Hand-over after the visit to a demolition hire firm

They want a remote demolition robot: a tracked, cable-fed hydraulic carrier that takes a breaker into buildings while the operator stands clear. Men with hand breakers do this work now. We expect to sell 25 a year.

**Access.** It must pass a doorway 900 mm wide and 2,000 mm high and ride on a hoist platform 2.6 m long. Without a tool it may weigh 1,300 kg. It climbs a 20 degree ramp and travels at 2 km/h or more.

**Work.** It carries a 105 kg tool at full reach, which is at least 3.1 m from the turning axis to the tool mount. From one standing place it covers 200 degrees. The operator must be able to feed the tool 250 mm in a straight line with one movement. One corner of the floor may lie 80 mm lower than the rest.

**Their tools.** The brackets have two 40 mm pins, 258 mm apart, with 220 mm free between the ears, which end 50 mm beyond the pins. The breakers take 30 L/min at 180 bar through flat-face couplings, ISO 16028 size 12.

**Supply.** 400 V three-phase from a five-pole 32 A site outlet, with 11 kW of drive power.

**Conditions.** Eight-hour shifts in dust, water spray and falling rubble. A cut hose must not drop the arm. There must be a stop at the operator and another on the machine, and nothing may restart by itself (IEC 60204-1).

**Upkeep.** Their fitter has a press, a small lathe and hand tools, and expects to renew worn joints himself.

**Cost.** Works cost of 45,000 euros at most.

**Our means.** We have our own fabrication, machining, assembly and paint shops. The usual suppliers do castings, forgings, sheet metal, gears, rubber, plastics, heat treatment, plating, hydraulics and electronics.

The designer's answer:

**A long arm on a narrow machine**

The doorway and the reach pull against each other, so I start with tipping. Take the limits: 900 mm wide, 1,300 kg, 3.1 m reach. I allow 272 kg for the arm, with its centre 1.6 m out. Over a track edge at 0.45 m, tool and arm overturn with 105 × 2.65 + 272 × 1.15 = 591 kg·m. The remaining 1,028 kg holds with only 463. Ballast can't save it within the mass limit, so the machine gets four outriggers that fold up inside the track width. Their pads land 775 mm or more from the slew axis, both fore-and-aft and sideways.

The tracks are 190 mm wide on centres 600 mm apart, which makes 790 mm overall. Motor, bell housing and pump are 500 + 185 + 165 = 850 mm long. Laid across, they would be wider than the machine, so they lie lengthwise, low in the hull.

The arm has three parts. Arm 1 folds backward, 32 degrees above level, and arm 2 lies forward over it. If arm 1 stood upright, its knee would move 758 mm forward and the stowed length would grow from 2.19 to 2.95 m, too long for the hoist. Folded, the top stands at about 1.55 m.

For the straight feed I could drive two hinges together, but that needs angle sensors and a path controller. A telescope in arm 2 does it with one valve section and 300 mm of stroke, and the operator steers by eye. With it run out, the hitch pin reaches 3.38 m and the middle between the tool pins 3.5 m.

**What each axis must hold**

All cylinders work at 18 MPa. The worst case for arm 1 is full reach. About its foot pin, the tool needs 105 × 9.81 × 3.27 = 3.4 kN·m and the arm 272 × 9.81 × 1.6 = 4.3 kN·m. The 80/40 cylinder pulls 68 kN there on a lever of 158 mm, which gives 10.7 kN·m against 7.7.

Arm 2 has another 80/40 cylinder, with 15.8 kN·m at its worst angle; tool and outer arm need about 5.7. Arm 3 and the tool tilt share a 65 mm bore and the same barrel. At their worst angles they give 5.1 and 2.1 kN·m, against about 1.6 and 0.2 with the tool's weight at the mount. A breaker held out level, its centre 0.5 m further on, adds 105 × 9.81 × 0.5 = 0.5 kN·m at each of these four joints. Arm 1 is then the nearest to its limit, with 8.2 of 10.7. The telescope's 50/30 cylinder pushes 35 kN.

Each outrigger has a 60 mm bore and pushes 51 kN. At the end of its swing the lever is 105 mm and the pad stands 0.57 m out, so the pad lifts 9.4 kN. The worst load on one pad, with the arm out over its corner and the opposite pad light, is about 7.5 kN, or 8 with a level breaker. The leg turns about 12 degrees while it lifts, so a flat pad would end up on its edge. I give the rubber a crown of 400 mm radius to roll on.

For slewing, an orbital motor drives a 17-tooth pinion in a 102-tooth ring, 6:1, for 2 kN·m. On a 5 degree tilt the loaded arm asks for about 0.75. If the ring had to take the lift cylinder's greatest 24.7 kN·m, the most loaded of the sixteen M12 screws in the fixed race sees 4 × 24.7 / (16 × 0.444) = 14 kN, well inside a class 12.9 screw's preload.

Each track motor gives 560 N·m at a radius of 133 mm, so the pair pulls 8.4 kN. The ramp takes 1,278 × 9.81 × sin 20° = 4.3 kN.

**Oil, and how it crosses the slew**

At full stroke a 28 cm³ pump at 18 MPa needs 80 N·m. The 11 kW motor gives 72 at 1,460 rpm, so I set the pump's torque limiter there. That leaves 25 cm³ a turn, or 36 L/min at full pressure before leakage. Load sensing spares the oil the heat of a pump that always runs at full flow.

A rotary union with slip rings would let the turret turn endlessly, but the job asks for 200 degrees and the cost aim is tight. Four hoses and a cable pass through the middle in a slack loop instead. A bolt under the ring meets blocks on the deck at 120 degrees each way, and two sensors slow the turret over the last 15.

The lift, arm 2, arm 3 and tilt cylinders have a hose-burst valve in each port. The telescope and outriggers carry lock valves. Long hoses run in wrapped bundles, with a hanging loop under arm 2 that the telescope and arm 3 pull open.

**Plate, pins and bought units**

At 25 machines a year, patterns for cast arms would be spread over very few castings. Hull, turret, arms and legs are therefore welded from laser-cut plate, mostly S355, with spigots or holes that locate the bosses. Pin bores are finished after welding, because welding moves them. Arm 1 has 8 mm sides with 5 mm webs and skins. Arm 3 is an 80 × 70 × 8 mm box section, coped round its head tube so that all four walls carry load into it.

The telescope's inner tube is the exception. Run out, with the cylinders stalled, I estimate 430 MPa at the mouth of the outer tube, and S355 yields at 355. I use 6 mm wear steel of 450 HB, bent in two halves at 12 mm inside radius. It slides on bronze pads with shims, so wear can be taken up.

The nine cylinders are our own, in four sizes, from honed tube and chromed rod with ductile iron glands and pistons. Joint pins are 42CrMo4 in 25, 35 and 45 mm, nearly all in bronze bushes that the hirer's fitter can renew. The foot pads are moulded in a one-cavity tool, enough for 100 a year.

Motors, pump, valve banks, slew ring, rubber tracks, filter and cooler are bought. The hitch takes the tool's pins in opposed jaws, which a key with an 8 degree taper spreads tight. Two M10 screws drive the key. A hydraulic lock would cost a cylinder and two more hoses.

**Stopping and staying stopped**

Either stop button acts through a safety relay that drops two contactors in series and the valve supply. Reset starts nothing; the motor needs its own start button. Low or hot oil also stops it. The contactors sit in a gasketed cabinet behind a side hatch.

**Building and servicing it**

Valves, cabinet and cooler go into the open hull first. The power pack slides in from the front, the tank is lowered in, two ballast plates of 19 kg are screwed under the floor behind the rear track bearer, and the end frames are bolted on. Then come track units, covers, legs, turret and arm. The idler is slackened to change a track, which comes off sideways once the outer wheels are removed. The ballast ends 164 mm above the ground, higher than the idlers' clamp bolts, so that a socket reaches them. The oil filler lies flush in the rear deck cover.

**Check against the brief**

- Doorway: met, 790 of 900 mm wide with the legs swung fully in, and about 1,550 of 2,000 mm high.
- Hoist length: met, 2.2 m, or 2.3 m with the mains plug hanging, on a platform of 2.6.
- Mass: to be weighed. I budgeted 1,010 kg; the parts as drawn add up to about 1,221, with 38 kg of ballast. The oil in tank and cylinders adds 31 × 0.87 = 27 kg, and I allow 30 for hoses and cables, which makes 1,278. That is under 1,300, and 1,300 − 1,278 = 22 kg is left for lock valves and the interlock's sensors.
- Reach: met, 3.5 m against 3.1.
- 105 kg at full reach: the cylinders hold it; tipping is to be tested. A breaker held out level acts further out than the mount, and I allow 0.5 m to its centre. A tool may weigh three quarters of the tipping load at its own centre, so a level breaker must be able to weigh 105 / 0.75 = 140 kg before the machine tips. Without ballast, but with the tank's 20 kg of oil, the simple sum gives only (932 × 0.775 − 272 × 1.03) / 3.23 = 137 kg. With the 38 kg under the floor it is (970 × 0.775 − 272 × 1.03) / 3.23 = 146 kg, and I count on 140. If the rest weighed no more than I budgeted, the machine would come to 1,010 + 26 + 38 = 1,074 kg with its 12 mm leg sides and ballast, and the sum to only about 106. So the rating waits for the scales, and a shortfall needs more ballast elsewhere in the hull. Heavier tools need a shorter reach.
- Coverage: met, 240 degrees against 200. Straight feed: met, 300 mm against 250.
- Low corner: met; a pad reaches about 110 mm below the tracks, 30 more than the corner's 80.
- Speed: met, 300 degrees a second at 133 mm is 2.5 km/h, against 2. Ramp: pull met, 8.4 kN against 4.3; stability and grip to be tested.
- Tool pins and couplings: met; the jaws take 40 mm pins 258 mm apart, and are 216 mm wide between ears 220 apart. The bolt heads on the hitch's own pins stand wider, but at least 71 mm from the line of the tool's pins, and the ears end at 50. Tool oil: the pump gives 36 L/min before losses, so the flow is to be tested. The 180 bar is missed: it holds at the pump, and the couplings get less by what the valves and hoses lose. At the trials that loss is measured and the pump, which is built for 250 bar, is set higher by it; a pressure limit in each valve section still holds the cylinders to 180. The tool takes 30 × 180 / 600 = 9 kW, so all losses together may take 2.
- Supply: met in running; the 11 kW motor draws 21 of the 32 A. It starts direct on line, so starting from a site outlet is to be tested.
- Stops and restart: met in the circuit, to be proved on the machine.
- Cut hose: missed for a small cut. The valves are fitted and to be tested, but a burst valve shuts on high flow, so a slow leak can still let the arm sink. The arm's burst valves must give way to lock valves like the telescope's, which cost more. Their room beside each barrel, and that of the pipe to the other port, has to be worked out through the cylinder's whole swing.
- Full shift in dust, spray and rubble: to be tested. The 23 L tank turns over in about 38 seconds, so the cooler matters; whether it sheds a whole shift's heat has to be worked out.
- Upkeep: met for the arm and leg joints and the cylinder seals. Missed for the hitch's nose pivot: it swings only at a tool change, but has no bush to renew, so its cheeks have to be redrawn with bushes.
- Works cost: not costed; suppliers' prices and our shop hours have to be summed against the 45,000 euros. Welded plate, the hose loop, the hand-driven key and shared cylinder parts serve it.

Some weak spots remain. Nothing stops the operator from reaching out with the outriggers up, and the arm must be raised before it slews out from between the front legs. Sensors on outriggers and arm must block slewing, and any reach beyond a travel pose, until all four pads are down, and lifting a leg until the arm is back in that pose. This interlock is missed so far: the sensors' places and leads, their inputs on the driver boards and the angles of the travel pose have to be worked out. The folded arm holds the tool mount only 0.59 m up, too low for a breaker, so the travel pose reaches further out and its balance on the tracks is to be tested. The leg sides are 12 mm, because with 8 mm I estimate about 420 MPa beside the window's weld ends under a hard fore-and-aft push. That is local but above yield. The 12 mm bring it down to 420 × 8 / 12 = 280 MPa at most, for some 26 kg more, and those welds still need a fatigue sum, a load test and regular inspection. The inner tube's tight bends and its welds in hard plate need trial pieces first, and the welds' fatigue life has to be worked out, since harder plate hardly lengthens it. The hose loop under arm 2 can snag on rubble.

The model below doesn't have the arm's lock valves and the interlock's sensors yet. They guard against a sinking arm and against tipping, and no machine goes out without them.

design.py (build123d, millimetres) builds the pieces and their assembly, and ends with product, the parts list, where each made piece names the folder of its shop programs. Its other words: bodies: what moves as one, the first standing still; joins: how the copies of a body hold; joints: a tree, each at 0 in the pose drawn; stops: copies that meet at the end of a range; loops: pins that close a linkage; couples: gears, screws, belts and cables; cables: drawn only; order: each copy with the way it comes from, and how far; show: about six seconds of the product at work; yearly: how many are made in a year; spec: the ratings, loads, sizes and flows of such a product; drives: what moves each axis; tools: tool points with their payload. Part 1 of 7:

FILE: design.py
"""Remote demolition robot: a tracked, cable-fed hydraulic carrier with four outriggers, a turret and a three-part arm with a telescope.

x points to the rear, y to the machine's right, z up; the origin lies on the floor under the slew axis.
"""
from collections import defaultdict, namedtuple
from itertools import groupby
from math import asin, atan2, cos, degrees, dist, hypot, pi, radians, sin, sqrt, tan

from build123d import *


Around = namedtuple("Around", "at r")  # an outline runs round this circle; a negative r is a hollow

# ---------------------------------------------------------------- materials and fits
S355, S235, DC01 = "structural steel S355", "mild steel S235", "steel DC01"
STRONG_PLATE = "wear steel 450 HB"
PIN_STEEL, IRON, BRONZE = "alloy steel 42CrMo4", "ductile iron", "phosphor bronze"
ALU_BAR, ALU_SHEET = "aluminium 6061-T6", "aluminium 5052-H32"
YELLOW, GREY, PALE, BLACK = "#e2a91f paint", "#55524f paint", "#86837f paint", "#333234 paint"
ZINC, ALU, RUBBER = "zinc steel", "aluminium", "black rubber"
PITCH = {3: 0.5, 4: 0.7, 5: 0.8, 6: 1, 8: 1.25, 10: 1.5, 12: 1.75, 16: 2}
CLEAR = {3: 3.4, 4: 4.5, 5: 5.5, 6: 6.6, 8: 9, 10: 11, 12: 13.5, 16: 17.5}
PIN_PLAY, BUSH_PRESS, WELD_PLAY, LEAD_IN = 0.08, 0.08, 0.3, 1
BUSH_SHRINK = 0.06  # what a bush's bore loses as it is pressed in
CLAMP_GAP = 0.5  # a pin or shaft ends so far short of the cap that clamps it
# Cap screws are class 12.9 and all others 10.9; every screw without a lock nut is set with a locking and sealing compound

# ---------------------------------------------------------------- pins and bushes, by pin diameter
PinSize = namedtuple("PinSize", "head head_t bolt bolt_l seat keeper_r")
PINS = {45: PinSize(75, 8, 12, 25, 53, 30), 35: PinSize(62, 8, 12, 25, 42, 24), 25: PinSize(44, 6, 8, 20, 30, None)}
NIPPLE_M, NIPPLE_SINK, NIPPLE_ROOM, KEEPER_M = 10, 10, 18, 5
GREASEWAY, GREASEWAY_L, GREASE_OUTLET, GREASE_GROOVE = 9, 90, 4, 0.8
PULLER_THREAD = (16, 16)  # in the head of a solid pin
CIRCLIP, CIRCLIP_GROOVE = (31, 1.2), (23.9, 1.3)  # DIN 471 for a 25 shaft

# ---------------------------------------------------------------- chassis
END_X, SIDE_Y, DECK_Z, SILL_Z, FLOOR_Z = 651, 372, 587, 347, 214
HULL_T, END_T, WALL_T, WALL_R = 6, 10, 4, 6
INNER_X, FLOOR_TOP, DECK_UNDER = END_X - END_T, FLOOR_Z + HULL_T, DECK_Z - HULL_T
GIRDER_Y, FLOOR_Y, DECK_X, DECK_Y = 180, 192, 300, 338
GIRDER_OUT = GIRDER_Y + HULL_T
BAY = (-470, 467)  # middle of the cooler and of the cabinet's bolts
BAY_BOLTS = (250, 178)
GIRDER_WINDOWS = [(BAY, 210, 150), ((-175, 455), 170, 130), ((25, 455), 150, 150), ((200, 455), 140, 150), ((470, 460), 240, 150)]
FLOOR_PORT, END_PORT = ((60, 0), 130, 190), ((0, 481), 130, 150)  # hose ways
REAR_PORT = ((-10, 481), 64, 150)  # between the stop button and the isolator
PORT_R, EDGE_TRIM, DRAIN_HOLE = 25, (2, 6), 70
VENT, VENT_SIZE, MESH_PITCH, MESH_STRAND, MESH_T = (-470, 464), (192, 172), (36, 16), 3, 2
DUCT, DUCT_T = (232, 198), 1.5
HATCH, HATCH_SIZE, HATCH_SCREWS = (144, 448), (214, 150), [(-70, 63), (70, 63)]
DOOR, DOOR_SIZE, DOOR_SCREWS = (-462, 444), (318, 148), (198, 124)
SEAM, TAB = 1, (30, 36, 6)
LASHING_EYE, LASHING_SLOT, LASHING_T = [(0, 0), (56, 0, 6), (56, 198, 45), (0, 198)], ((20, 87), 26, 104), 10
COVER_X, COVER_Y, COVER_Z, COVER_T, COVER_LIP = 302, 366, 646, 2, 24
COVER_TOP = (339, 616, 324)
COVER_SCREW_Y, COVER_VENT_Y, COVER_VENT = 318, 250, (36, 140)
CABLE_NOTCH, CABLE_NOTCH_TOP = 70, 628  # the trailing cables leave through the rear cover's slope
REFLECTOR = (292, 255, 50, 1)
SEAT_D, SEAT_BORE, SEAT_T, SEAT_Z = 490, 400, 20, 594
RING_PILOT, PILOT_PLAY = 2, 0.1  # each half of the slew ring lies in a recess that is milled after welding
SEAT_UNDER = SEAT_Z + RING_PILOT - SEAT_T
END_POST = (25, 80, 44)
BALLAST_X, BALLAST, BALLAST_T, BALLAST_PLATES, BALLAST_SCREWS = 496, (280, 370), 25, 2, (120, 260)  # under the floor, behind the rear track bearer
BEARER, JOURNAL_D, JOURNAL_PLAY, STUB_FLANGE, STUB_SHANK = (40, 5, 8), 32, 0.06, (50, 8), 50  # a square tube's side, wall and corner
STUB_PLAY, SADDLE_SLOT = 0.25, 6  # the front saddle locates a track unit; the rear one's slot takes up 3 either way between the two weldments
MOUNT_X, MOUNT_Z, SADDLE = 330, FLOOR_Z - BEARER[0] / 2, (66, 8)

# ---------------------------------------------------------------- outriggers (out from the pivot, up along the stowed leg)
LEG_X, LEG_Y, LEG_Z, LEG_SWING = 775, 229, 233, 110
LEGS = {"front left": (-1, -1, 14), "front right": (-1, 1, 5), "rear left": (1, -1, 7), "rear right": (1, 1, 0)}  # end, side, lean
LEG_HALF, LEG_T, LEG_SKIN = 44, 12, 4
LEG_TOP_PIN, LEG_ANCHOR = (50, 600), (-8, 134)
LEG_TOE, LEG_ANKLE, LEG_TIP, LEG_BROW, LEG_NAPE, LEG_HEEL = (52, 12), (108, 482), (85, 660), (15, 690), (-5, 690), (-119, 175)
LEG_WINDOW, LEG_RIDGE, LEG_HIP_R, LEG_STOP, LEG_BACK_SCREW = (165, 367), 24, 48, (30, 40, 25), (485, 14)
FOOT, FOOT_T, FOOT_OFFSET, FOOT_SCREWS, SOLE_T, PAD = (206, 178), 10, 10, (172, 154), 5, (180, 160, 36)  # the offset leaves the nuts 3 clear of the leg's side
FOOT_R, PAD_CORNER_R, PAD_DRAFT, PAD_CROWN_R, PAD_CROWN_AT = 18, 42, 5, 400, 25
PAD_CORE, PAD_CORE_GRID = (22, 18), (30, 28, 5, 5)  # pockets on the glued side let the rubber cure through
BEAM_HALF, BEAM_T, BEAM_TOP, BEAM_BOX_Y, BRACKET_Y, BRACKET_T = 16, 12, 362, 165, 135, 8
BEAM_IN = LEG_X - BEAM_HALF - BEAM_T
STALK_D, STALK_FOOT, STALK_RISE, STALK_LEAN, STALK_RUN, STALK_R = 20, 225, 150, 30, 150, 60
GUIDE_RING, STALK_PLATE, STALK_BOLTS = (90, 5, 60), (110, 125), (84, 96)

# ---------------------------------------------------------------- tracks
TRACK_Y, TRACK_W, TRACK_T, TREAD_H, TRACK_LUGS = 300, 190, 15, 12, 41
DRIVE_R, WHEEL_R, WHEEL_PITCH, FRAME_X = 127, 118, 338, 4
AXLE_Z = WHEEL_R + TRACK_T + TREAD_H
DRIVE = (FRAME_X - 1.5 * WHEEL_PITCH, DRIVE_R + TRACK_T + TREAD_H)
WHEELS = [(FRAME_X + k * WHEEL_PITCH, AXLE_Z) for k in (-0.5, 0.5, 1.5)]
WHEEL_Y, WHEEL_W, RIM_R, DRIVE_RIM_R, HUB_R = 320, 65, 85, 108, 36
WHEEL_DISH, DRIVE_DISH, RIB_W, POCKET_R = (73, 10, 32, 6), (66, 10, 28, 8), 8, 7  # radius, depth, pocket depth, ribs
CAP_SCREW_R, CAP_T, BEARING_PRESS = 31, 6, 0.025  # an N7 seat, for sealed bearings with C3 play
RIM_LIP, TYRE_BOND = (4, 18), 0.05  # the track's lugs push each tyre against this lip
FRAME_W, FRAME_T, FRAME_R, FRAME_Z, FRAME_SPAN, FRAME_NOSE_L = 30, 4, 8, (75, 175), (-363, 470), 88
FRAME_Y, FRAME_OUT, INNER_WHEEL_Y = TRACK_Y - FRAME_W / 2, TRACK_Y + FRAME_W / 2, 2 * TRACK_Y - WHEEL_Y
MOTOR_PLATE, MOTOR_PLATE_T, PACKER, PACKER_T = 144, 25, (72, 93), 12
MOTOR_PLATE_Y = FRAME_Y - PACKER_T - MOTOR_PLATE_T
SCRAPER_AT, SCRAPER = (-340, 107), (36, 22, 25)
AXLE_D, BEARING, BEARING_AT = 35, (25, 52, 15), (4, 41)  # 6205, from the wheel's inner face
SLIDER, SLIDER_NOSE, SLIDER_PLAY, SLIDER_TRAVEL, SLIDER_SLOT = (230, 90, 20), 34, 0.2, 24, 14
SLIDER_BOLTS, DOG_AT, DOG, JACK_Z = [(-165, -28), (-135, -28)], (-151, -39), (58, 48, 25), -50  # from the idler's axle
TENSION_LUG_X, TENSION_LUG = 300, (22, 25, 12)
WHEEL_BOLT_R, WHEEL_BOLT_SINK, DRIVE_BORE = 96, (15, 17), 50
SPROCKET_TEETH, SPROCKET_GAP, SPROCKET_T = 12, (91, 12, 27), WHEEL_Y - INNER_WHEEL_Y  # a gap's root radius and half widths
HUB_D, HUB_L, SPROCKET_FLANGE = 150, 15, (248, 166, 5)
FLANGE_SCREW_R, FLANGE_COUNTERSINK = 112, 13.5  # ISO 10642 M6

# Orbital motors with a keyed 32 shaft: an SAE A four-bolt flange for the slew, and a set-back wheel flange for the tracks
ORBIT_SIDE, ORBIT_L, ORBIT_SPIGOT, ORBIT_BOLT_R, ORBIT_BLOCK = 106, 210, 82.5, 53.2, 78
WHEEL_FLANGE, WHEEL_FLANGE_T, WHEEL_SPIGOT, WHEEL_FLANGE_R, WHEEL_NOSE = 133, 18, 108, 73.8, 88
SHAFT_D, SHAFT_SHOULDER, SHAFT_END, KEY, KEYWAY_TO = 32, 18, 68, (10, 8, 45), 19.3  # DIN 6885 key
CASE_DRAIN, DRAIN_HOSE, SLEW_DRAIN_TURN = (25, 0, -ORBIT_L), 12, -30  # the port in each end cover, its DN6 hose, and the swivel of the slew motor's elbow

# ---------------------------------------------------------------- slew ring and turret
SLEW, SLEW_RANGE = -4.4, 120
MODULE, RING_TEETH, PINION_TEETH, BACKLASH, PINION_ANGLE = 4, 102, 17, 0.3, 49
RING_R, RACE_R, RING_H, INNER_H, RING_BOLTS, INNER_BOLT_R, OUTER_BOLT_R = 273, 238, 48, 38, 16, 222, 256
RING_LIFT, SLEW_STOP = 6, (24, 40, 12)  # a bolt head under the outer ring meets two blocks on the deck
SLEW_CREEP, SLEW_CAM_R, SLEW_CAM_HALF = 15, 180, 36  # so many degrees before each block, a sensor runs onto the seat's cam and slows the turret
SENSOR_THREAD, SENSOR_L, SENSOR_GAP = (12, 1), 80, 2
ROOT_FILLET = [(0, 0.34), (0.12, 0.16), (0.35, 0.04)]  # as the hob leaves it, in modules
PINION_FACE = (10, 44)  # from the shaft's shoulder; the teeth pass 4 above the ring's seat
TURRET_R, TURRET_T, BOLT_SINK, TURRET_SINK, TURRET_PORT = 287, 20, 20, 9, ((-10, -120), 130, 90)
TURRET_DRAINS = [(-150, 0), (150, 0)]  # between the ribs
TURRET_Z = SEAT_Z + RING_H - RING_PILOT
TURRET_TOP = TURRET_Z + TURRET_T
LUG_Y, LUG_T, BARREL_D, BARREL_HALF = 143, 25, 100, 61
TRAY_Z, TRAY_T, TRAY = 688, 4, [(507, 217), (455, 276), (172, 276)]
TRAY_UNIT = (340, 165)
HOOD_SIDE = [(-73, 755), (136, 969), (579, 1047), (599, 940), (585, 838), (503, 735)]
HOOD_Y, HOOD_TOP_Y, HOOD_BEVEL, HOOD_SLOT, HOOD_T = 286, 222, 40, (345, 135), 2
HOOD_DOOR = [(42, 757), (464, 757), (552, 862, 60), (566, 1005, 55), (150, 935, 60), (42, 818, 40)]
HOOD_SCREWS, HOOD_BOLT = [(227, 936), (445, 972)], (-5, 700)
HOOD_RESTS = [(130, 762), (420, 762)]  # behind the doors' lower edges
SKIRT_Z, SKIRT_X, SKIRT_T, SKIRT_GAP, SKIRT_BOLT_Y = (682, 757), -77, 6, 0.6, 75

# ---------------------------------------------------------------- arm 1 (x and z on the turret)
FOOT_PIN, KNEE_PIN, LIFT_BASE, LIFT_PIN, BOOM_BASE = (-228, 711), (530, 1188), (575, 875), (-35, 905), (121, 1055)
ARM1_CREST, ARM1_CREST_R, ARM1_BELLY, ARM1_BELLY_R = (35, 1158), 130, (150, 985), 150
ARM1_TOE, ARM1_TAIL, ARM1_HEEL, ARM1_CHIN = (-262, 747), (505, 1234), (-185, 684), (500, 1118)
ARM1_END_R, ARM1_HALF, ARM1_T, ARM1_GAP, ARM1_WEB_T, ARM1_SKIN = 48, 125, 8, 78, 5, 5
ARM1_NOTCH, ARM1_NOTCH_AT, ARM1_FOOT_NOTCH, ARM1_BOSS_D, ARM1_BOSS_Y = 62, 365, 65, 75, 128
ARM1_RANGE, CROSS_BOSS_D = (0, 100), 68
EYE_GAP, EAR_Y, CHEEK_T = 26, 35, 10  # half the room for a cylinder's eye; the ears that carry it

# ---------------------------------------------------------------- arm 2 and its telescope (from the knee pin, x along the tube)
ARM2_TILT, ARM2_RANGE = 5.7, (0, 75)  # all that a cylinder between its two pins can give
TUBE_Z, TUBE_HALF, TUBE_SIDE, TUBE_ROOF, TUBE_T, TUBE_R = 83, 62, 35, 37, 5, 10
TUBE_X, INNER_TUBE_X, TELESCOPE_STROKE = (-1140, -50), (-1310, -290), 300  # as far out as the outriggers keep the machine steady
WEAR_PAD, PAD_PLAY, PAD_SCREWS, PAD_SCREW_X, PAD_SINK = (100, 36, 8), 0.2, 44, 8, 1.5  # a pad with its shim
SHIM_T, INNER_T, INNER_R, ROD_BOSS = 2, 6, 12, (40, 32)
PAD_COUNTERSINK = round(2.24 * 5 + 2 * PAD_SINK, 2)  # ISO 10642 M5
INNER_INSET = TUBE_T + WEAR_PAD[2] + PAD_PLAY
BOOM_PIN, TELESCOPE_PIN, HEAD_PIN, HEAD_EAR = (-1083, -62), (5, TUBE_Z), (-1397, 168), (-1278, -32)
BOOM_PIN_D, BOOM_BUSH_D, BOOM_BOSS = 45, 50, (70, 55)
BOOM_EYE_R, BOOM_CROWN = 37, 39  # the gland's screws pass the eye's flanks; its crown is thicker, for the nipple
MOUTH_T, WIPER_T, MOUTH_HALF, MOUTH_Z = 15, 10, 70, (-102, 118)
WIPER_SCREWS = [(16, 90), (50, -82)]
TAIL_X, KNEE_HALF = 42, 75
REAR_CHEEK = [Around((0, 0), 48), (48, 122, 8), (-135, 116), Around((-182, 88), 22), (-112, 42, 30), (-92, 5, 20)]
FRONT_CHEEK = [Around(BOOM_PIN, 40), (-985, 20, 60), (-940, 56, 60), Around((-872, 84), 22), (-960, 116, 60), (-1140, 116), (-1140, -10, 40)]
HEAD_CHEEK = [Around(HEAD_EAR, 42), (-1204, 35, 30), (-1198, 104, 10), (-1322, 192, 100), Around(HEAD_PIN, 52)]
HEAD_Y, HEAD_T, HEAD_BOSS_Y = TUBE_HALF - INNER_INSET, 12, 83  # the turret's ribs stand as far apart, and share boss and pin
SPINE, SPINE_T = [(-1035, 0), (TUBE_X[1], 0), (TUBE_X[1], 32), (-115, 77, 20), (-932, 77, 30)], 10  # above the tube's ridge
HOSE_COVER_X, HOSE_COVER_SCREWS, HOSE_COVER_T = (-750, -115), 232, 3
HOSE_COVER = [(5, 155), (5, 134), (64, 112), (64, 42)]  # out from the middle, above the tube's axis
HOSE_COVER_SCREW_Z = 147
COUPLINGS_AT, COUPLING_PITCH, COUPLING_ANGLE, SLEEVE, SLEEVE_BLOCK = (-1048, 47), 58, 242, (36, 50), (20, 20, 25)
TOOL_THREAD, SLEEVE_FOOT = (22, 1.5), (30, 16, 15)
CLAMP_H, CLAMP_L, CLAMP_T = 52, 122, 3
ARM1_CLAMP, ARM2_CLAMP, CLAMP_ANGLE = (-42, 1000), (-1018, 64), 135
CLAMP_BAR, SHORT_POST, SHORT_POSTS = (108, 24), (16, 16), [(-26, 0), (26, 0)]

# ---------------------------------------------------------------- arm 3, linkage and hitch (from the head pin, z along the arm)
ARM3_TILT, ARM3_RANGE, TILT_RANGE = 7.5, (0, 115), (-12, 128)
ARM3_TUBE, ARM3_Z, HEAD_TUBE = (80, 70, 8, 12), (-745, -15), (70, 96)
HEEL_STRAP = 45  # carries the tube's front and back wall on between the foot cheeks
TOOL_BASE, STICK_BASE, ROCKER_PIN, HITCH_PIN, TOOL_PIN, LINK_PIN = (-101, 16), (113, -809), (0, -785), (0, -894), (-140, -623), (-222, -809)
TOP_CHEEK = [Around((0, 0), 46), Around(TOOL_BASE, 35), (-42, -16, 40), Around((0, -118), 24)]
FOOT_CHEEK = [Around(HITCH_PIN, 39), Around(STICK_BASE, 35), (40, -765, 20), (28, -715, 8), (-28, -715, 8), Around(ROCKER_PIN, 40), (-20, -838, 30)]
ROCKER = [Around(ROCKER_PIN, 41), (22, -590, 135), Around(TOOL_PIN, 42), (-46, -678, 62)]
KNUCKLE_D, KNUCKLE_HALF, ROCKER_T, LINK_Y, LINK_T, LINK_R = 60, 56, 20, 30, 12, 37
ROCKER_Y = KNUCKLE_HALF + 0.5
LINK_WAIST = (-133, -680, 60)  # room for the hitch's cross tube at full tilt
LIFTING_HOOK_AT, LIFTING_HOOK, LIFTING_STEM = (-208, -735), (76, 38, 15), 32
HANDLE, HANDLE_Z = (8, 62, 28, 12), -395
GUARD, GUARD_L, GUARD_T, GUARD_SCREWS = [(-52, 40), (-22, 57), (22, 57), (52, 40)], 450, 5, (23, 12)
HOOK_Y, NOSE_PLAY, JAW_PIN_FLOAT = 78, 1.5, 1  # the nose swings free of the hook on each side, and of the jaw pin's head and cap
NOSE_Y = HOOK_Y + CHEEK_T + NOSE_PLAY
HITCH_HALF = NOSE_Y + CHEEK_T
JAW_PIN, NOSE, HOOK, JAW_D, JAW_T = (-60, -834), (-258, -882), (-22, -985), 40, 10  # the jaws take tool pins of 40
NOSE_ANGLE, HOOK_ANGLE, WEDGE_AT, WEDGE, WEDGE_SLOT = 175, 315, (-140, -890), (32, 16), 84
WEDGE_ANGLE, WEDGE_R, JAW_L, HITCH_BOSS_D = -18, 4, 216, 55
KEY_PLAY, KEY_TAPER, KEY_SET, KEY_HEADROOM, KEY_DIMPLE = 0.5, 8, -14, 3, (14, 3)  # the wedge's angle, and its place along the slot
KEY_LUG, KEY_LUG_AT, KEY_SCREW_L = (24, 26, 15), 44, 80
NOSE_STUD = (-166, -861)
HOOK_L, JAW_NOTCH, JAW_TUBE = 44, (116, 10), (35, 27)
NOSE_CHEEK = [(-252, -910), (-100, -948, 40), Around(JAW_PIN, 28), (-140, -832, 120), Around(LINK_PIN, 38), (-250, -856)]
HOOK_CHEEK = [(-48, -1002), (-4, -961), Around(HITCH_PIN, 38), Around(JAW_PIN, 26), (-195, -852, 10), (-200, -915, 10), (-95, -950, 60)]

# ---------------------------------------------------------------- cylinders: four sizes, 18 MPa
Ram = namedtuple("Ram", "name bore tube collar rod pin eye_r eye_w foot cap nose piston gland flange screw screws bolt heel flats pilot")
LARGE = Ram("Large", 80, 90, 110, 40, 35, 32, 50, 33, 10, 10, 36, 40, 10, 6, 10, 16, 36, None, 16)
MEDIUM = Ram("Medium", 65, 75, 95, 35, 35, 32, 50, 33, 10, 29, 36, 40, 10, 6, 6, 16, 36, None, 16)
SMALL = Ram("Small", 50, 60, 76, 30, 25, 23, 30, 26, 24, 4, 30, 36, 8, 5, 6, 12, 26, None, 12)
STOUT = SMALL._replace(name="Leg", bore=60, tube=70, collar=108, screw=8, screws=4, heel=99, flats=80)  # the outriggers', with a square head
BANJO_RAMS = (SMALL, STOUT)
# Each piston ends its joint's range, within a degree; neck is what stays outside of a rod that is drawn in
Cyl = namedtuple("Cyl", "barrel rod rod_eye ram stroke neck")
LIFT, BOOM = Cyl("Lift barrel", "Lift rod", "Rod eye", LARGE, 420, 15), Cyl("Boom barrel", "Boom rod", "Boom eye", LARGE, 508, 15)
STICK, TOOL = Cyl("Stick barrel", "Stick rod", "Rod eye", MEDIUM, 393, 25.5), Cyl("Stick barrel", "Tool rod", "Guard eye", MEDIUM, 393, 20)
TELESCOPE = Cyl("Telescope barrel", "Telescope rod", "Small rod eye", SMALL, TELESCOPE_STROKE, 15)
LEG = Cyl("Leg barrel", "Leg rod", "Small rod eye", STOUT, 207, 35)
PILOT_L, CHISEL_GROOVE = 3, 8  # a rod's point bottoms in its eye, which centres it, sets its length and backs the weld's root
CHISEL_LAND = CHISEL_GROOVE - WELD_PLAY - 2 * PILOT_L
ROD_SOCKET, COLLAR_LAP, PORT_AT, OILWAY, SLIDE_PLAY, CHROME_ROOM = 8, 18, 7, 6, 0.1, 0.06
BARREL_LEAD_IN, GLAND_STEP = (0.35, 2), 1  # the gland's seat is wider than the bore, so that the piston's seal passes the port untouched
COLLAR_CONE = [(0.7, 2.5), (0.2, 0.5), (0.2, 0)]  # beyond the bore's radius and the barrel's mouth: it closes the seal into the barrel's lead-in
GUIDE_BAND, GUIDE_LAND, PISTON_PLAY = (6.3, 1.5), 2, 0.6
BURST_VALVE_L, ELBOW_H, LOCK_VALVE_PORTS, LOCK_VALVE_PIPES = 22, 18, [(58, -10, 17), (58, 10, 17)], [(-20, 0, 8), (56, 0, 8)]
SEAL_LIP, WIPER_PRESS, ROD_LEAD_IN, ROD_GROOVE = 0.7, 0.2, (0.45, 2), (2.8, 1.6)  # the groove takes an O-ring of 2 between rod and piston
PORT_BLOCK, PORT_THREAD, PORT_DEPTH, BANJO_THREAD, SPOT_FACE = (26, 25, 25), (14, 1.5), 13, (10, 1), (18, 2)  # ISO 9974 ports

# ---------------------------------------------------------------- power pack, tank and electrics, all
MOTOR_X, MOTOR_L, MOTOR_R, MOTOR_H = -100, 500, 156, 160
MOUNT_D, MOUNT_H, MOUNT_STUD = 50, 30, 33  # the power pack hangs 30 clear of the floor and 24 of the girders
MOTOR_Z = FLOOR_TOP + MOUNT_H + MOTOR_H
FLANGE_R, FLANGE_BOLT_R, FLANGE_SPIGOT_R, FLANGE_T = 125, 107.5, 90, 22  # IEC frame 160, B34 with face FT215
MOTOR_FEET, MOTOR_FEET_X, MOTOR_FOOT = (210, 254), -213, (14.5, 20)  # a plain hole and its length
BELL_FLANGE_T, BELL_FOOT_X, BELL_FOOT, BELL_FOOT_T, BELL_R, BELL_WALL = 16, 65, (300, 104, 72), 6, 91, 8
BELL_L, PUMP_L, PUMP_SPIGOT, PUMP_BOLTS = 185, 165, 101.6, 146  # SAE B two-bolt
PUMP_W, PUMP_PORTS_Z, SUCTION_ELBOW, SUCTION_DIP, TAIL_L = 112, 48, (50, 50), 45, 28
TANK_X, TANK_Z, TANK, TANK_T = 474, 240, (270, 340, 320), 3
TANK_FEET, TANK_THREAD, SOCKET_H, TANK_SEAM = (190, 260), (33, 2), 16, 160
FILLER, LEVEL_PORT, TANK_FRONT_PORTS, TANK_DRAIN = (98, -134), (-60, 130), [(-106, 75), (-125, 200), (-55, 230)], (100, -40)
FILLER_TUBE, FILLER_NECK, FILLER_CAP, FILLER_HOLE = (45, 37), 56, (60, 27), 64  # the cap lies flush in the rear deck cover, behind the hood
FILLER_GRIP = (52, 16, 8)  # a well for the fingers, and the bar across it
NICHE_X, NICHE_Y, NICHE_Z = 76, (-103, 133), 228  # a step in the tank's back makes room for the isolator and the stop button
SIGHT_GLASS, LOW_OIL = (-8, 268), 150  # 23 L; with every rod out the oil stands at 230
DipPipe = namedtuple("DipPipe", "d wall reach port")
RETURN_PIPE, DRAIN_PIPE = DipPipe(28, 2, 205, TANK_FRONT_PORTS[1]), DipPipe(15, 1.5, 180, TANK_FRONT_PORTS[2])
MOTOR_DRAIN, DRAIN_BLOCK, DRAIN_PORTS_Z = (25, DRAIN_PIPE.port[1]), 40, 28  # the orbital motors' leak oil has a block and a drain pipe of its own
DIP_Z, DIP_SLANT, DIP_BEND = 50, 35, 3  # all three pipes end so high, behind the baffle and turned away from the strainer; their bends, in diameters
CLEAN_OUT_AT, CLEAN_OUT, CLEAN_OUT_RING, CLEAN_OUT_COVER_T, BAFFLE_X = (-55, -85), 110, (150, 8), 4, 10
CLEAT_AT, CLEAT, CLEAT_PITCH, CLEAT_BOSS, TRAILING_D = (50, -10), (30, 53, 30), 29, (30, 30), (18, 13)
UNIT_BOLTS = (230, 70)  # the driver boxes and the filter share this pattern
VALVE_BOLTS, VALVE_L, VALVE_INLET, VALVE_PITCH = (310, 80), 288, 38, 34
VALVE_AT, FILTER_AT, DRIVER_AT = (110, 262), (150, -262), (470, 262)
CABINET, CABINET_T, CABINET_COVER, CABINET_FRAME_T = (356, 226), 10, (314, 194, 130), 3
CABINET_SHIFT = DOOR[0] - BAY[0]  # the cabinet is centred on its hatch, its bolts and glands on the girder's window
CABINET_SCREWS = [(x, y) for x in (-169, -56, 56, 169) for y in (-105, 105)] + [(-169, 0), (169, 0)]
RAIL_L, RAIL_GAP = 296, 0.5
CABINET_GLANDS, RAIL_Z, GASKET_T, GASKET_SET = [(CABINET_SHIFT + k * 40, 52) for k in range(-2, 3)], -23, 3, 2.4  # free and squeezed
CABINET_LID, LID_WINDOW, EARTH_SCREWS, COVER_EARTH = (306, 132), (278, 104), [(-126, 38), (-126, 66)], (-110, 66)
LID_SCREWS = [(x, y) for x in (-145, -48, 48, 145) for y in (-59, 59)]
BOARD, BOARD_HOLES, CONSOLE_BOARD, CONSOLE_HOLES, BOARD_T = (170, 100), (160, 90), (90, 70), (80, 60), 1.6
DRIVER_BOX, DRIVER_LID_SCREWS, DRIVER_GLAND, BOARD_RESTS = (206, 120, 50), (194, 108), (12, 26), (50, 68)
CHANNEL_X, CHANNEL_PITCH, CHANNEL_Y, SENSOR_SOCKET = -60, 16, 42, (-74, -6)
COOLER, VALVE_PORT, MAINS_PLUG_L = (276, 204, 140), (20, 116), 236
HULL_STOP, ISOLATOR_AT = (-76, 533), (76, 525)  # on the rear wall, in the open between the stowed outriggers
ISOLATOR, ISOLATOR_RISE, ISOLATOR_SCREWS, HANDLE_PLATE = (86, 120, 80), 13, (48, 48), (64, 5)
ISOLATOR_GLANDS = [(-20, 57), (20, 57)]

# ---------------------------------------------------------------- control box (x along the panel, z out of it)
CONSOLE_AT, CONSOLE, CONSOLE_BEVEL, CONSOLE_T, CONSOLE_R, PANEL_T = (-478, -108), (360, 200, 135), (25, 80), 2, 8, 3
JOYSTICKS, JOYSTICK_SCREWS, PANEL_SCREWS = [(-102, -14), (102, -14)], (66, 66), (338, 170)
BUTTONS, SELECTORS, STOP_BUTTON = [(-145, 68), (-110, 68), (65, 68), (100, 68)], [(0, 58), (0, -8)], (140, 70)
CENTRE_PANEL, CENTRE_PANEL_T, CENTRE_WINDOW, CENTRE_SCREWS = (86, 176), 2, (52, 150), (72, 162)
LAMPS, LAMP_THREAD, LAMP_HOLE = {"Oil lamp": (-11, 25), "Filter lamp": (11, 25)}, (8, 0.75), 8.2
LEGEND_HOLDER, LEGEND_DROP, BELT_HOLES = (33, 50, 1.5), 3, (-5, -45)
CONSOLE_PLUG, PLUG_SCREWS, PLUG_OPENING = (0, -62), (130, 32), (112, 35)  # a size 24B bulkhead housing
BELT_HOOK_X, CONSOLE_BAR, BUTTON_HOLE = 118, 12, 22.5
CONSOLE_SOCKETS = {"J2": (-38, -4), "J3": (-26, 28), "J4": (12, 28), "J5": (-26, -28)}  # their first pins on the board


# ================================================================ features that many pieces share
PIECES = {}
X, Y, Z = Vector(1, 0, 0), Vector(0, 1, 0), Vector(0, 0, 1)
SIDES = (-1, 1)


def listed(make, entry):
    PIECES[make.__name__[5:].replace("_", " ").capitalize()] = entry
    return make


def made(material, finish, **more):
    """Enters a piece that the shop makes in the parts list."""
    return lambda make: listed(make, {"folder": make.__name__[5:], "material": material, "finish": finish, **more})


def bought(what, finish=None, **more):
    """Enters a bought piece in the parts list."""
    return lambda make: listed(make, {"bought": what, **({"finish": finish} if finish else {}), **more})


def thread(male, d, start, way, length, pitch=None):
    return {"male": male, "d": d, "pitch": pitch or PITCH[d], "from": list(start), "to": list(Vector(start) + way * length)}


def polar(r, angle, about=(0, 0)):
    return about[0] + r * cos(radians(angle)), about[1] + r * sin(radians(angle))


def bolt_circle(r, count, start=0, about=(0, 0)):
    return [polar(r, start + k * 360 / count, about) for k in range(count)]


def corners(size, about=(0, 0), r=None):
    """The corners of a rectangle, anticlockwise, with their radius if it has one."""
    return [(about[0] + i * size[0] / 2, about[1] + j * size[1] / 2, *([r] if r else [])) for i, j in ((-1, -1), (1, -1), (1, 1), (-1, 1))]


def both_halves(half):
    """An outline that is symmetric about x = 0, from its right half."""
    left = [Around((-c.at[0], c.at[1]), c.r) if isinstance(c, Around) else (-c[0], *c[1:]) for c in half if c[0] != 0]
    return [*half, *left[::-1]]


def round_trip(items):
    return list(zip(items, [*items[1:], items[0]]))


def contour(outline, mode=Mode.ADD):
    """Sketches a closed outline of corners (x, y), rounded corners (x, y, r) and circles that it runs Around, anticlockwise."""
    nodes = [(Vector(c.at), c.r, 0) if isinstance(c, Around) else (Vector(c[:2]), 0, c[2] if len(c) > 2 else 0) for c in outline]
    runs, edges = [], []
    for (a, ra, _), (b, rb, _) in round_trip(nodes):
        angle = atan2((b - a).Y, (b - a).X) - asin((rb - ra) / (b - a).length)
        right = Vector(sin(angle), -cos(angle))
        runs.append([a + right * ra, b + right * rb, Vector(cos(angle), sin(angle))])
    for (before, after), (_, (_, circle, radius)) in zip(round_trip(runs), round_trip(nodes)):
        if radius:
            back = radius * tan(radians(before[2].get_angle(after[2])) / 2)
            before[1], after[0] = before[1] - before[2] * back, after[0] + after[2] * back
        if radius or circle:
            edges.append(Edge.make_tangent_arc(before[1], before[2], after[0]))
    face = Face(Wire(edges + [Edge.make_line(a, b) for a, b, _ in runs if (b - a).length > 1e-6]))
    add(face if face.normal_at().Z > 0 else -face, mode=mode)


def holes(d, spots):
    with Locations(*[tuple(spot) for spot in spots]):
        Circle(d / 2, mode=Mode.SUBTRACT)


def window(at, width, height, r=12):
    contour(corners((width, height), at, r), Mode.SUBTRACT)


def box_section(width, height, wall, r):
    contour(corners((width, height), r=r))
    window((0, 0), width - 2 * wall, height - 2 * wall, r - wall)


def beside(line, by):
    """The polyline that runs at this distance to the left of another."""
    points = [Vector(p[:2]) for p in line]
    lefts = [Z.cross(b - a).normalized() for a, b in zip(points, points[1:])]
    return [tuple(p + (m + n) * (by / (1 + m.dot(n))))[:2] for p, m, n in zip(points, lefts[:1] + lefts, lefts + lefts[-1:])]


def strip(line, t, r):
    """Sketches the section of a bent sheet: one skin on the line, the other t to its left, inside radius r."""
    other = beside(line, t)
    inward = [(Vector(b) - Vector(a)).cross(Vector(c) - Vector(b)).Z * t > 0 for a, b, c in zip(line, line[1:], line[2:])]
    near = [(*p, r + abs(t) * turn) for p, turn in zip(line[1:], inward)]
    far = [(*p, r + abs(t) * (not turn)) for p, turn in zip(other[1:], inward)]
    contour([line[0], *near, line[-1], other[-1], *far[::-1], other[0]])


def turned(profile, at=Location(), mode=Mode.ADD):
    """Revolves a profile of (radius, z) or (radius, z, chamfer) about z."""
    points = []
    for before, corner, after in zip([profile[-1], *profile], profile, [*profile[1:], profile[0]]):
        here = Vector(corner[0], 0, corner[1])
        points += [here + (Vector(p[0], 0, p[1]) - here).normalized() * corner[2] for p in (before, after)] if len(corner) > 2 else [here]
    add(Solid.revolve(Face(Wire.make_polygon(points)), 360, Axis.Z).moved(at), mode=mode)


def stepped(steps, start=0, bore=0):
    """The profile of a stack of (diameter, length) along z."""
    profile = [(bore / 2, start)]
    for d, length in steps:
        profile += [(d / 2, start), (d / 2, start + length)]
        start += length
    return [*profile, (bore / 2, start)]


def pointing(at, way, x=None):
    """A place whose z points this way."""
    way = Vector(way).normalized()
    x = x or (Y if abs(way.X) > 0.99 else X - way * way.X)
    return Plane(Vector(at), x_dir=x, z_dir=way).location


def drilled(at, way, d, depth, flat=False):
    point = 0 if flat else d / 2 / tan(radians(59))
    turned([(0, 0), (d / 2, 0), (d / 2, depth), (0, depth + point)], pointing(at, way), Mode.SUBTRACT)


def tapped(at, way, d, depth, pitch=None):
    """A blind thread, with its core hole three pitches deeper."""
    pitch = pitch or PITCH[d]
    drilled(at, way, round(d - pitch + 0.01, 1), depth + 3 * pitch)
    drilled(at, way, d, depth, flat=True)


def block(x, y, z, r=0, mode=Mode.ADD):
    """A block between two values on each axis, its upright edges rounded."""
    with BuildSketch(Plane.XY.offset(z[0])) as plan:
        contour(corners((x[1] - x[0], y[1] - y[0]), (sum(x) / 2, sum(y) / 2), r))
    extrude(plan.sketch, amount=z[1] - z[0], mode=mode)


def hexagon(flats, z, at=Location(), mode=Mode.ADD):
    with BuildSketch(Plane(at).offset(z[0])) as plan:
        RegularPolygon(flats / 2, 6, major_radius=False)
    extrude(plan.sketch, amount=z[1] - z[0], mode=mode)


def about(size):
    return -size / 2, size / 2


def plate(t, outline, *hole_sets):
    """A flat plate; each set of holes is (diameter, places)."""
    with BuildPart() as piece:
        with BuildSketch():
            contour(outline)
            for d, spots in hole_sets:
                holes(d, spots)
        extrude(amount=t)
    return piece.part


def sleeve(outside, bore, length, edge=LEAD_IN):
    with BuildPart() as piece:
        turned([(bore / 2, 0, edge), (outside / 2, 0, edge), (outside / 2, length, edge), (bore / 2, length, edge)])
    return piece.part


def plain_ring(outside, bore, length):
    with BuildPart() as piece:
        turned(stepped([(outside, length)], bore=bore))
    return piece.part


def spigot_boss(outside, bore, length, spigot, spigot_l):
    """A boss whose spigot locates it in a plate for welding."""
    end = length + spigot_l
    with BuildPart() as piece:
        turned([(bore / 2, 0, LEAD_IN), (outside / 2, 0, LEAD_IN), (outside / 2, length), (spigot / 2, length), (spigot / 2, end, 0.5), (bore / 2, end, LEAD_IN)])
    return piece.part


def folded(facets, t, r, metal_side, neighbours=()):
    """Adds a folded sheet from the flat facets of one skin. Each facet is bent from the first one before it that shares an edge;
    its other shared edges, and those with the neighbours, are open corner seams. metal_side lies behind the first facet."""
    faces = [[Vector(p) for p in facet] for facet in (*facets, *neighbours)]

    def normal(face):
        return sum((a.cross(b) for a, b in round_trip(face)), Vector()).normalized()

    def owner(a, b, among):
        return next((k for k in among if any(a == p and b == q for p, q in round_trip(faces[k]))), None)

    if normal(faces[0]).dot(Vector(metal_side) - faces[0][0]) > 0:
        faces[0].reverse()
    parents = {}
    for k, face in enumerate(faces[1:], 1):
        if any(owner(a, b, range(k)) is not None for a, b in round_trip(face)):
            face.reverse()
        if k < len(facets):
            parents[k] = min(j for a, b in round_trip(face) if (j := owner(b, a, range(k))) is not None)
    solids, bend_edges = [], {}
    for k, face in enumerate(faces[:len(facets)]):
        n, lines = normal(face), []
        for a, b in round_trip(face):
            j, inward, back, radius = owner(b, a, range(len(faces))), n.cross(b - a).normalized(), 0, None
            if j is not None:
                half_turn = tan(radians(n.get_angle(normal(faces[j]))) / 2)
                back = t * half_turn + (0.2 if j < len(facets) else 0)
                if parents.get(k) == j or parents.get(j) == k:
                    radius = r + t if normal(faces[j]).dot(inward) < 0 else -r
                    back = abs(radius) * half_turn
            lines.append((a + inward * back, (b - a).normalized(), inward, j, radius))
        ends = [p + u * ((q - p).dot(m) / u.dot(m)) for (p, u, *_), (q, _, m, *_) in round_trip(lines)]
        solids.append(Solid.extrude(Face(Wire.make_polygon(ends)), -n * t))
        bend_edges.update({(k, j): (ends[i - 1], ends[i], radius) for i, (*_, j, radius) in enumerate(lines) if radius})
    for k, j in parents.items():
        (a, b, radius), (d, c, _), n = bend_edges[k, j], bend_edges[j, k], normal(faces[k])
        u = (b - a).normalized()
        a, b = a + u * max(0, (c - a).dot(u)), b + u * min(0, (d - b).dot(u))
        section_face = Face(Wire.make_polygon([a, b, b - n * t, a - n * t]))
        solids.append(Solid.revolve(section_face, n.get_angle(normal(faces[j])), Axis(a - n * radius, n.cross(normal(faces[j])))))
    add(solids[0].fuse(*solids[1:], tol=1e-4) if parents else solids[0])


def gear(teeth, root_r, tip_r, thinner, mode=Mode.ADD):
    """Sketches 20 degree involute teeth, the first on the x axis."""
    pitch_r, edges, flanks = MODULE * teeth / 2, [], []
    base_r = pitch_r * cos(radians(20))

    def unwound(r):
        roll = sqrt(max(r / base_r, 1) ** 2 - 1)
        return roll - atan2(roll, 1)

    start_r = max(root_r, base_r)
    radii = [start_r + (tip_r - start_r) * (k / 5) ** 1.5 for k in range(6)]
    half = (pi * MODULE / 2 - thinner) / 2 / pitch_r + unwound(pitch_r)
    for k in range(teeth):
        for side in SIDES:
            flank = [Vector(polar(r, k * 360 / teeth + side * degrees(half - unwound(r)))) for r in (root_r, *radii)]
            edges.append(Edge.make_spline(flank[1:]))
            if root_r < base_r:
                root = [Vector(polar(root_r + up * MODULE, k * 360 / teeth + side * degrees(half + out * MODULE / root_r))) for up, out in ROOT_FILLET]
                edges.append(Edge.make_spline([*root, flank[1]]))
                flank[0] = root[0]
            flanks.append(flank[::-side])
    edges += [Edge.make_three_point_arc(a[-1], (a[-1] + b[0]).normalized() * b[0].length, b[0]) for a, b in round_trip(flanks)]
    face = Face(Wire(edges))
    add(face if face.normal_at().Z > 0 else -face, mode=mode)


def xyz(point, y=0):
    return Vector(point[0], y, point[1])


def on_edge(start, end, along=0):
    """A place on a side view's edge: x runs along it, y across the machine, z to its left."""
    way = (xyz(end) - xyz(start)).normalized()
    return pointing(xyz(start) + way * along, way.cross(Y), way)


# ================================================================ standard parts
HEX_HEADS = {5: (8, 3.5), 6: (10, 4), 8: (13, 5.3), 10: (16, 6.4), 12: (18, 7.5), 16: (24, 10)}
CAP_HEADS = {4: (7, 3), 5: (8.5, 4), 6: (10, 5), 8: (13, 6), 10: (16, 8), 12: (18, 10), 16: (24, 14)}
BUTTON_HEADS = {3: (5.7, 1.65, 2), 4: (7.6, 2.2, 2.5), 5: (9.5, 2.75, 3), 6: (10.5, 3.3, 4), 10: (17.5, 5.5, 6)}
NUT_H = {10: 8.4, 12: 10.8}
STANDARDS = {"Bolt": "ISO4017", "Cap screw": "ISO4762", "Button screw": "ISO7380", "Flat screw": "ISO10642"}


def make_bolt(d, length):
    flats, head = HEX_HEADS[d]
    with BuildPart() as piece:
        hexagon(flats, (0, head))
        turned([(0, -length), (d / 2, -length, 0.6), (d / 2, 0), (0, 0)])
    return piece.part


def make_cap_screw(d, length):
    head, key = CAP_HEADS[d]
    with BuildPart() as piece:
        turned([(0, -length), (d / 2, -length, 0.5), (d / 2, 0), (head / 2, 0), (head / 2, d, d / 10), (0, d)])
        hexagon(key, (d * 0.45, d), mode=Mode.SUBTRACT)
    return piece.part


def make_button_screw(d, length):
    head, high, key = BUTTON_HEADS[d]
    with BuildPart() as piece:
        turned([(0, -length), (d / 2, -length, 0.4), (d / 2, 0), (head / 2, 0), (head / 2, high * 0.15), (head * 0.45, high * 0.4), (head * 0.24, high), (0, high)])
        hexagon(key, (high * 0.4, high), mode=Mode.SUBTRACT)
    return piece.part


def make_flat_screw(d, length):
    with BuildPart() as piece:
        turned([(0, -length), (d / 2, -length, 0.6), (d / 2, -0.62 * d), (1.12 * d, 0), (0, 0)])
        hexagon(BUTTON_HEADS[d][2], (-0.44 * d, 0), mode=Mode.SUBTRACT)
    return piece.part


@bought("grease nipple DIN 71412 A M10x1", ZINC, material="steel", grams=7, threads=[thread(True, NIPPLE_M, (0, 0, 0), -Z, 5, 1)])
def make_grease_nipple():
    with BuildPart() as piece:
        turned(stepped([(NIPPLE_M, 5), (4.5, 6), (6.5, 3.5)], -5))
        hexagon(11, (0, 3))
    return piece.part


@bought("hollow grease bolt M12x25 with nipple", ZINC, material="steel", grams=38, threads=[thread(True, 12, (0, 0, 0), -Z, 25)])
def make_grease_bolt():
    with BuildPart() as piece:
        add(make_bolt(12, 25))
        turned(stepped([(4.5, 4), (6.5, 3.5)], HEX_HEADS[12][1]))
        drilled((0, 0, -25), Z, 3, 30)
    return piece.part


@bought("flanged weld nut DIN 977 M8", "steel", material="steel", grams=12, threads=[thread(False, 8, (0, 0, 0), Z, 10)])
def make_weld_nut():
    with BuildPart() as piece:
        hexagon(13, (0, 10))
        turned(stepped([(22.5, 2.5)]))
        Hole(4)
    return piece.part


def make_nut(d):
    with BuildPart() as piece:
        hexagon(HEX_HEADS[d][0], (0, NUT_H[d]))
        Hole(d / 2)
    return piece.part


def edge_trim(port, r, t):
    """A rubber U round the edge of a hose way, in a plate that lies on z = 0."""
    (_, *size), (wall, lip) = port, EDGE_TRIM
    with BuildPart() as piece:
        block(*(about(side + 2 * lip) for side in size), (-wall, t + wall), r + lip)
        block(*(about(side + 4 * lip) for side in size), (0, t), mode=Mode.SUBTRACT)
        block(*(about(side) for side in size), (0, t), r)
        block(*(about(side - 2 * wall) for side in size), (-wall, t + wall), r - wall, Mode.SUBTRACT)
    return piece.part


@bought("rubber edge trim for 10 mm plate", RUBBER, material="rubber", grams=70)
def make_end_trim():
    return edge_trim(END_PORT, PORT_R, END_T)


@bought("rubber edge trim for 10 mm plate, 385 long", RUBBER, material="rubber", grams=52)
def make_rear_trim():
    return edge_trim(REAR_PORT, PORT_R, END_T)


@bought("rubber edge trim for 6 mm plate", RUBBER, material="rubber", grams=60)
def make_floor_trim():
    return edge_trim(FLOOR_PORT, PORT_R, HULL_T)

@bought("rubber edge trim for 20 mm plate", RUBBER, material="rubber", grams=60)
def make_turret_trim():
    return edge_trim(TURRET_PORT, PORT_R, TURRET_T)


def parallel_key(width, height, length):
    """Lies along z, its height along x."""
    with BuildPart() as piece:
        with BuildSketch(Plane.YZ):
            SlotOverall(length, width, rotation=90)
        extrude(amount=height)
    return piece.part


# ================================================================ pins, caps and bushes
def headed_pin(pin, span):
    """A pin whose head bears on z = 0. A cap and bolt draw it against its fork; grease comes from a nipple sunk in the head, or through a hollow bolt."""
    size, r = PINS[pin.ends or pin.d], (pin.d - PIN_PLAY) / 2
    with BuildPart() as piece:
        turned([(0, -span), (r, -span, 1.5), (r, 0), (size.head / 2, 0), (size.head / 2, size.head_t, 1.5), (0, size.head_t)])
        tapped((0, 0, -span), Z, size.bolt, size.bolt_l - size.head_t + 3)
        if pin.outlets:
            drilled((0, 0, size.head_t), -Z, GREASEWAY, size.head_t + min(pin.half - pin.outlets[-1], GREASEWAY_L) + 3)
            drilled((0, 0, size.head_t), -Z, NIPPLE_M, NIPPLE_SINK + 7, flat=True)
            drilled((0, 0, size.head_t), -Z, NIPPLE_ROOM, NIPPLE_SINK, flat=True)
        else:
            tapped((0, 0, size.head_t), -Z, *PULLER_THREAD)
        for y in pin.outlets:
            outlet, fork = Vector(r, 0, y - pin.half), Vector(0, 0, max(y - pin.half, -GREASEWAY_L))
            drilled(2 * outlet - fork, fork - outlet, GREASE_OUTLET, 2 * (fork - outlet).length)
        if pin.far_outlet:
            drilled((0, 0, -span), Z, round(size.bolt - PITCH[size.bolt] + 0.01, 1), pin.half + pin.far_outlet + 3)
            drilled((r, 0, pin.far_outlet - pin.half), -X, GREASE_OUTLET, r)
        if pin.keeper:
            drilled((size.keeper_r, 0, 0), Z, CLEAR[KEEPER_M], size.head_t)
    return piece.part


def keeper_seat(boss, d, z, way):
    """Taps a boss for the screw that keeps its pin from turning."""
    with BuildPart() as piece:
        add(boss)
        tapped((PINS[d].keeper_r, 0, z), way, KEEPER_M, 10)
    return piece.part


def keeper_spots(d, pins):
    return KEEPER_M, [polar(PINS[d].keeper_r, 0, at) for at in pins]


def bush(d, length, edge, outside=None):
    """The groove leads the grease round the pin"""
    bore, seat, depth = (d + BUSH_SHRINK) / 2, ((outside or PINS[d].seat) + BUSH_PRESS) / 2, GREASE_GROOVE
    low, high = length // 3, length - length // 3
    with BuildPart() as piece:
        turned([(bore, 0, edge), (seat, 0, edge), (seat, length, edge), (bore, length, edge), (bore, high), (bore + depth, high), (bore + depth, low), (bore, low)])
    return piece.part


def pin_cap(d):
    size = PINS[d]
    with BuildPart() as piece:
        turned([(CLEAR[size.bolt] / 2, 0), (size.head / 2, 0), (size.head / 2, size.head_t, 1.5), (CLEAR[size.bolt] / 2, size.head_t)])
    return piece.part


# Outlets are counted from the pin's middle. Each opens into a bush's groove, or into the closed room between the two bushes of a tube
Pin = namedtuple("Pin", "d half outlets keeper far_outlet clamps ends", defaults=((0,), False, None, True, None))  # ends: the smaller pin whose head and cap it has
FOOT_BUSH_Y, LINK_BUSH_Y = LUG_Y - 21, (EYE_GAP + KNUCKLE_HALF) / 2
PIN_LIST = {
    "Foot pin": Pin(45, LUG_Y + LUG_T, (FOOT_BUSH_Y,), True, -FOOT_BUSH_Y), "Knee pin": Pin(45, ARM1_BOSS_Y, (25,), True), "Head pin": Pin(45, HEAD_BOSS_Y, keeper=True),
    "Cross pin": Pin(35, ARM1_BOSS_Y, (10,), True), "Boom pin": Pin(BOOM_PIN_D, TUBE_HALF + CHEEK_T, (), ends=35), "Ear pin": Pin(35, EAR_Y + CHEEK_T),
    "Fork pin": Pin(35, HEAD_Y + HEAD_T), "Rocker pin": Pin(35, ROCKER_Y + ROCKER_T, (LINK_BUSH_Y, 0, -LINK_BUSH_Y), True, clamps=False),
    "Hitch pin": Pin(35, HITCH_HALF, (15,)), "Leg pin": Pin(35, LEG_HALF + LEG_T + 8),
    "Ankle pin": Pin(25, LEG_HALF + LEG_T), "Anchor pin": Pin(25, BEAM_HALF + BEAM_T, (4,)),
    "Telescope pin": Pin(25, TUBE_HALF + CHEEK_T), "Jaw pin": Pin(25, HITCH_HALF + JAW_PIN_FLOAT / 2, (20,), clamps=False),
}


def listed_pin(name):
    """Where the outer pieces must swing, as the rockers and the hitch's nose do, the cap seats on the pin's end and clamps nothing."""
    pin = PIN_LIST[name]
    return headed_pin(pin, 2 * pin.half - CLAMP_GAP * pin.clamps)


@made(PIN_STEEL, YELLOW)
def make_foot_pin():
    return listed_pin("Foot pin")


@made(PIN_STEEL, YELLOW)
def make_knee_pin():
    return listed_pin("Knee pin")


@made(PIN_STEEL, YELLOW)
def make_head_pin():
    return listed_pin("Head pin")


@made(PIN_STEEL, YELLOW)
def make_cross_pin():
    return listed_pin("Cross pin")


@made(PIN_STEEL, YELLOW)
def make_boom_pin():
    """Spans the whole fork, so it is solid and has no cross hole: 240 MPa of bending at the cylinder's 90 kN. Its shank is"""
    return listed_pin("Boom pin")


@made(PIN_STEEL, YELLOW)
def make_ear_pin():
    return listed_pin("Ear pin")


@made(PIN_STEEL, YELLOW)
def make_fork_pin():
    return listed_pin("Fork pin")


@made(PIN_STEEL, YELLOW)
def make_rocker_pin():
    return listed_pin("Rocker pin")


@made(PIN_STEEL, GREY)
def make_hitch_pin():
    return listed_pin("Hitch pin")


@made(PIN_STEEL, GREY)
def make_leg_pin():
    return listed_pin("Leg pin")


@made(PIN_STEEL, GREY)
def make_ankle_pin():
    return listed_pin("Ankle pin")


@made(PIN_STEEL, GREY)
def make_anchor_pin():
    return listed_pin("Anchor pin")


@made(PIN_STEEL, GREY)
def make_telescope_pin():
    return listed_pin("Telescope pin")


@made(PIN_STEEL, GREY)
def make_jaw_pin():
    return listed_pin("Jaw pin")


@made(PIN_STEEL, "blackened steel")
def make_rod_pin():
    """Holds the telescope's rod in the inner tube; it never leaves the outer tube, whose walls keep it in even without its circlips"""
    r, groove, outer, end = (SMALL.pin - PIN_PLAY) / 2, CIRCLIP_GROOVE[0] / 2, HEAD_Y + CIRCLIP_GROOVE[1], HEAD_Y + 5
    half = [(r, HEAD_Y), (groove, HEAD_Y), (groove, outer), (r, outer), (r, end, LEAD_IN), (0, end)]
    with BuildPart() as piece:
        turned([(radius, -z, *edge) for radius, z, *edge in half[::-1]] + half)
    return piece.part


@bought("circlip DIN 471 25x1.2", "blackened steel", material="spring steel", grams=2, flexible=True)
def make_circlip():
    with BuildPart() as piece:
        turned(stepped([CIRCLIP], bore=CIRCLIP_GROOVE[0]))
        block((0, CIRCLIP[0]), about(3), (0, CIRCLIP[1]), mode=Mode.SUBTRACT)
    return piece.part


@made(S355, YELLOW)
def make_large_cap():
    return pin_cap(45)


@made(S355, YELLOW)
def make_medium_cap():
    return pin_cap(35)


@made(S355, GREY)
def make_small_cap():
    return pin_cap(25)


PIECES["Grey cap"] = {**PIECES["Medium cap"], "finish": GREY}
PIECES["Grey ear pin"] = {**PIECES["Ear pin"], "finish": GREY}


@made(BRONZE, "bronze")
def make_arm_bush():
    return bush(45, 40, 0.8)


@made(BRONZE, "bronze")
def make_knuckle_bush():
    return bush(35, 30, 0.8)


@made(BRONZE, "bronze")
def make_eye_bush():
    return bush(35, LARGE.eye_w, 0.8)


@made(BRONZE, "bronze")
def make_boom_eye_bush():
    """Its hole is pressed in under the eye's nipple"""
    with BuildPart() as piece:
        add(bush(BOOM_PIN_D, LARGE.eye_w, 0.6, BOOM_BUSH_D))
        drilled((0, 0, LARGE.eye_w / 2), X, GREASE_OUTLET, BOOM_BUSH_D)
    return piece.part


@made(BRONZE, "bronze")
def make_small_eye_bush():
    return bush(25, SMALL.eye_w, 0.6)


# ================================================================ hydraulic cylinders
def barrel_length(cyl):
    return cyl.ram.nose + cyl.ram.piston + cyl.stroke


def rod_length(cyl):
    return ROD_SOCKET + cyl.stroke + cyl.ram.gland + cyl.ram.flange + cyl.neck


def gland_seat(ram):
    return ram.bore + 2 * GLAND_STEP


def collar_side(ram):
    return (ram.flats or ram.collar) / 2


def gland_screws(ram):
    r = ram.collar / 2 - ram.screw - 1 if ram.flats else gland_seat(ram) / 2 + ram.screw + 0.5
    return bolt_circle(r, ram.screws, 180 / ram.screws)


def guide_bands(ram):
    """Where the piston's two guide bands begin."""
    return GUIDE_LAND, ram.piston - GUIDE_LAND - GUIDE_BAND[0]


def square_off(ram):
    if ram.flats:
        block(about(ram.flats), about(ram.flats), about(4 * ram.gland), mode=Mode.INTERSECT)


def eye_plate(width, r, foot, seat, rise=0):
    return plate(width, [(-r, -foot), (r, -foot), Around((0, rise), r)], (seat, [(0, 0)]))


def cylinder_eye(ram):
    return eye_plate(ram.eye_w, ram.eye_r, ram.heel, PINS[ram.pin].seat)


def rod_eye(ram):
    with BuildPart() as piece:
        add(eye_plate(ram.eye_w, ram.eye_r, ram.foot, PINS[ram.pin].seat))
        drilled((0, -ram.foot, ram.eye_w / 2), Y, ram.pilot, PILOT_L, flat=True)
    return piece.part


def banjo_port(r, z, depth):
    """A spot face and a thread in a round piece, from +x."""
    d, pitch = BANJO_THREAD
    drilled((r, 0, z), -X, d - pitch, depth + 10)
    drilled((r, 0, z), -X, d, depth, flat=True)
    drilled((r, 0, z), -X, *SPOT_FACE, flat=True)


def cylinder_base(ram):
    """The piston stops on the nose, which leaves the oil a way round it."""
    spigot, top = (ram.bore - WELD_PLAY) / 2, ram.cap + ram.nose
    with BuildPart() as piece:
        turned([(0, 0), (ram.tube / 2, 0, 2), (ram.tube / 2, ram.cap), (spigot, ram.cap), (spigot, ram.cap + 3, 0.5), (spigot - 6, ram.cap + 3), (spigot - 6, top), (0, top)])
        if ram in BANJO_RAMS:
            banjo_port(ram.tube / 2, ram.cap / 2, 12)
            drilled((ram.tube / 2 - 17, 0, top), -Z, OILWAY, top - ram.cap / 2)
    return piece.part


def cylinder_barrel(cyl):
    ram, length, (flare, lead) = cyl.ram, barrel_length(cyl), BARREL_LEAD_IN
    with BuildPart() as piece:
        turned([(ram.bore / 2, 0), (ram.tube / 2, 0), (ram.tube / 2, length), (ram.bore / 2 + flare, length), (ram.bore / 2, length - lead)])
        if ram not in BANJO_RAMS:
            drilled((ram.tube / 2, 0, PORT_AT), -X, OILWAY, ram.tube / 4)
    return piece.part
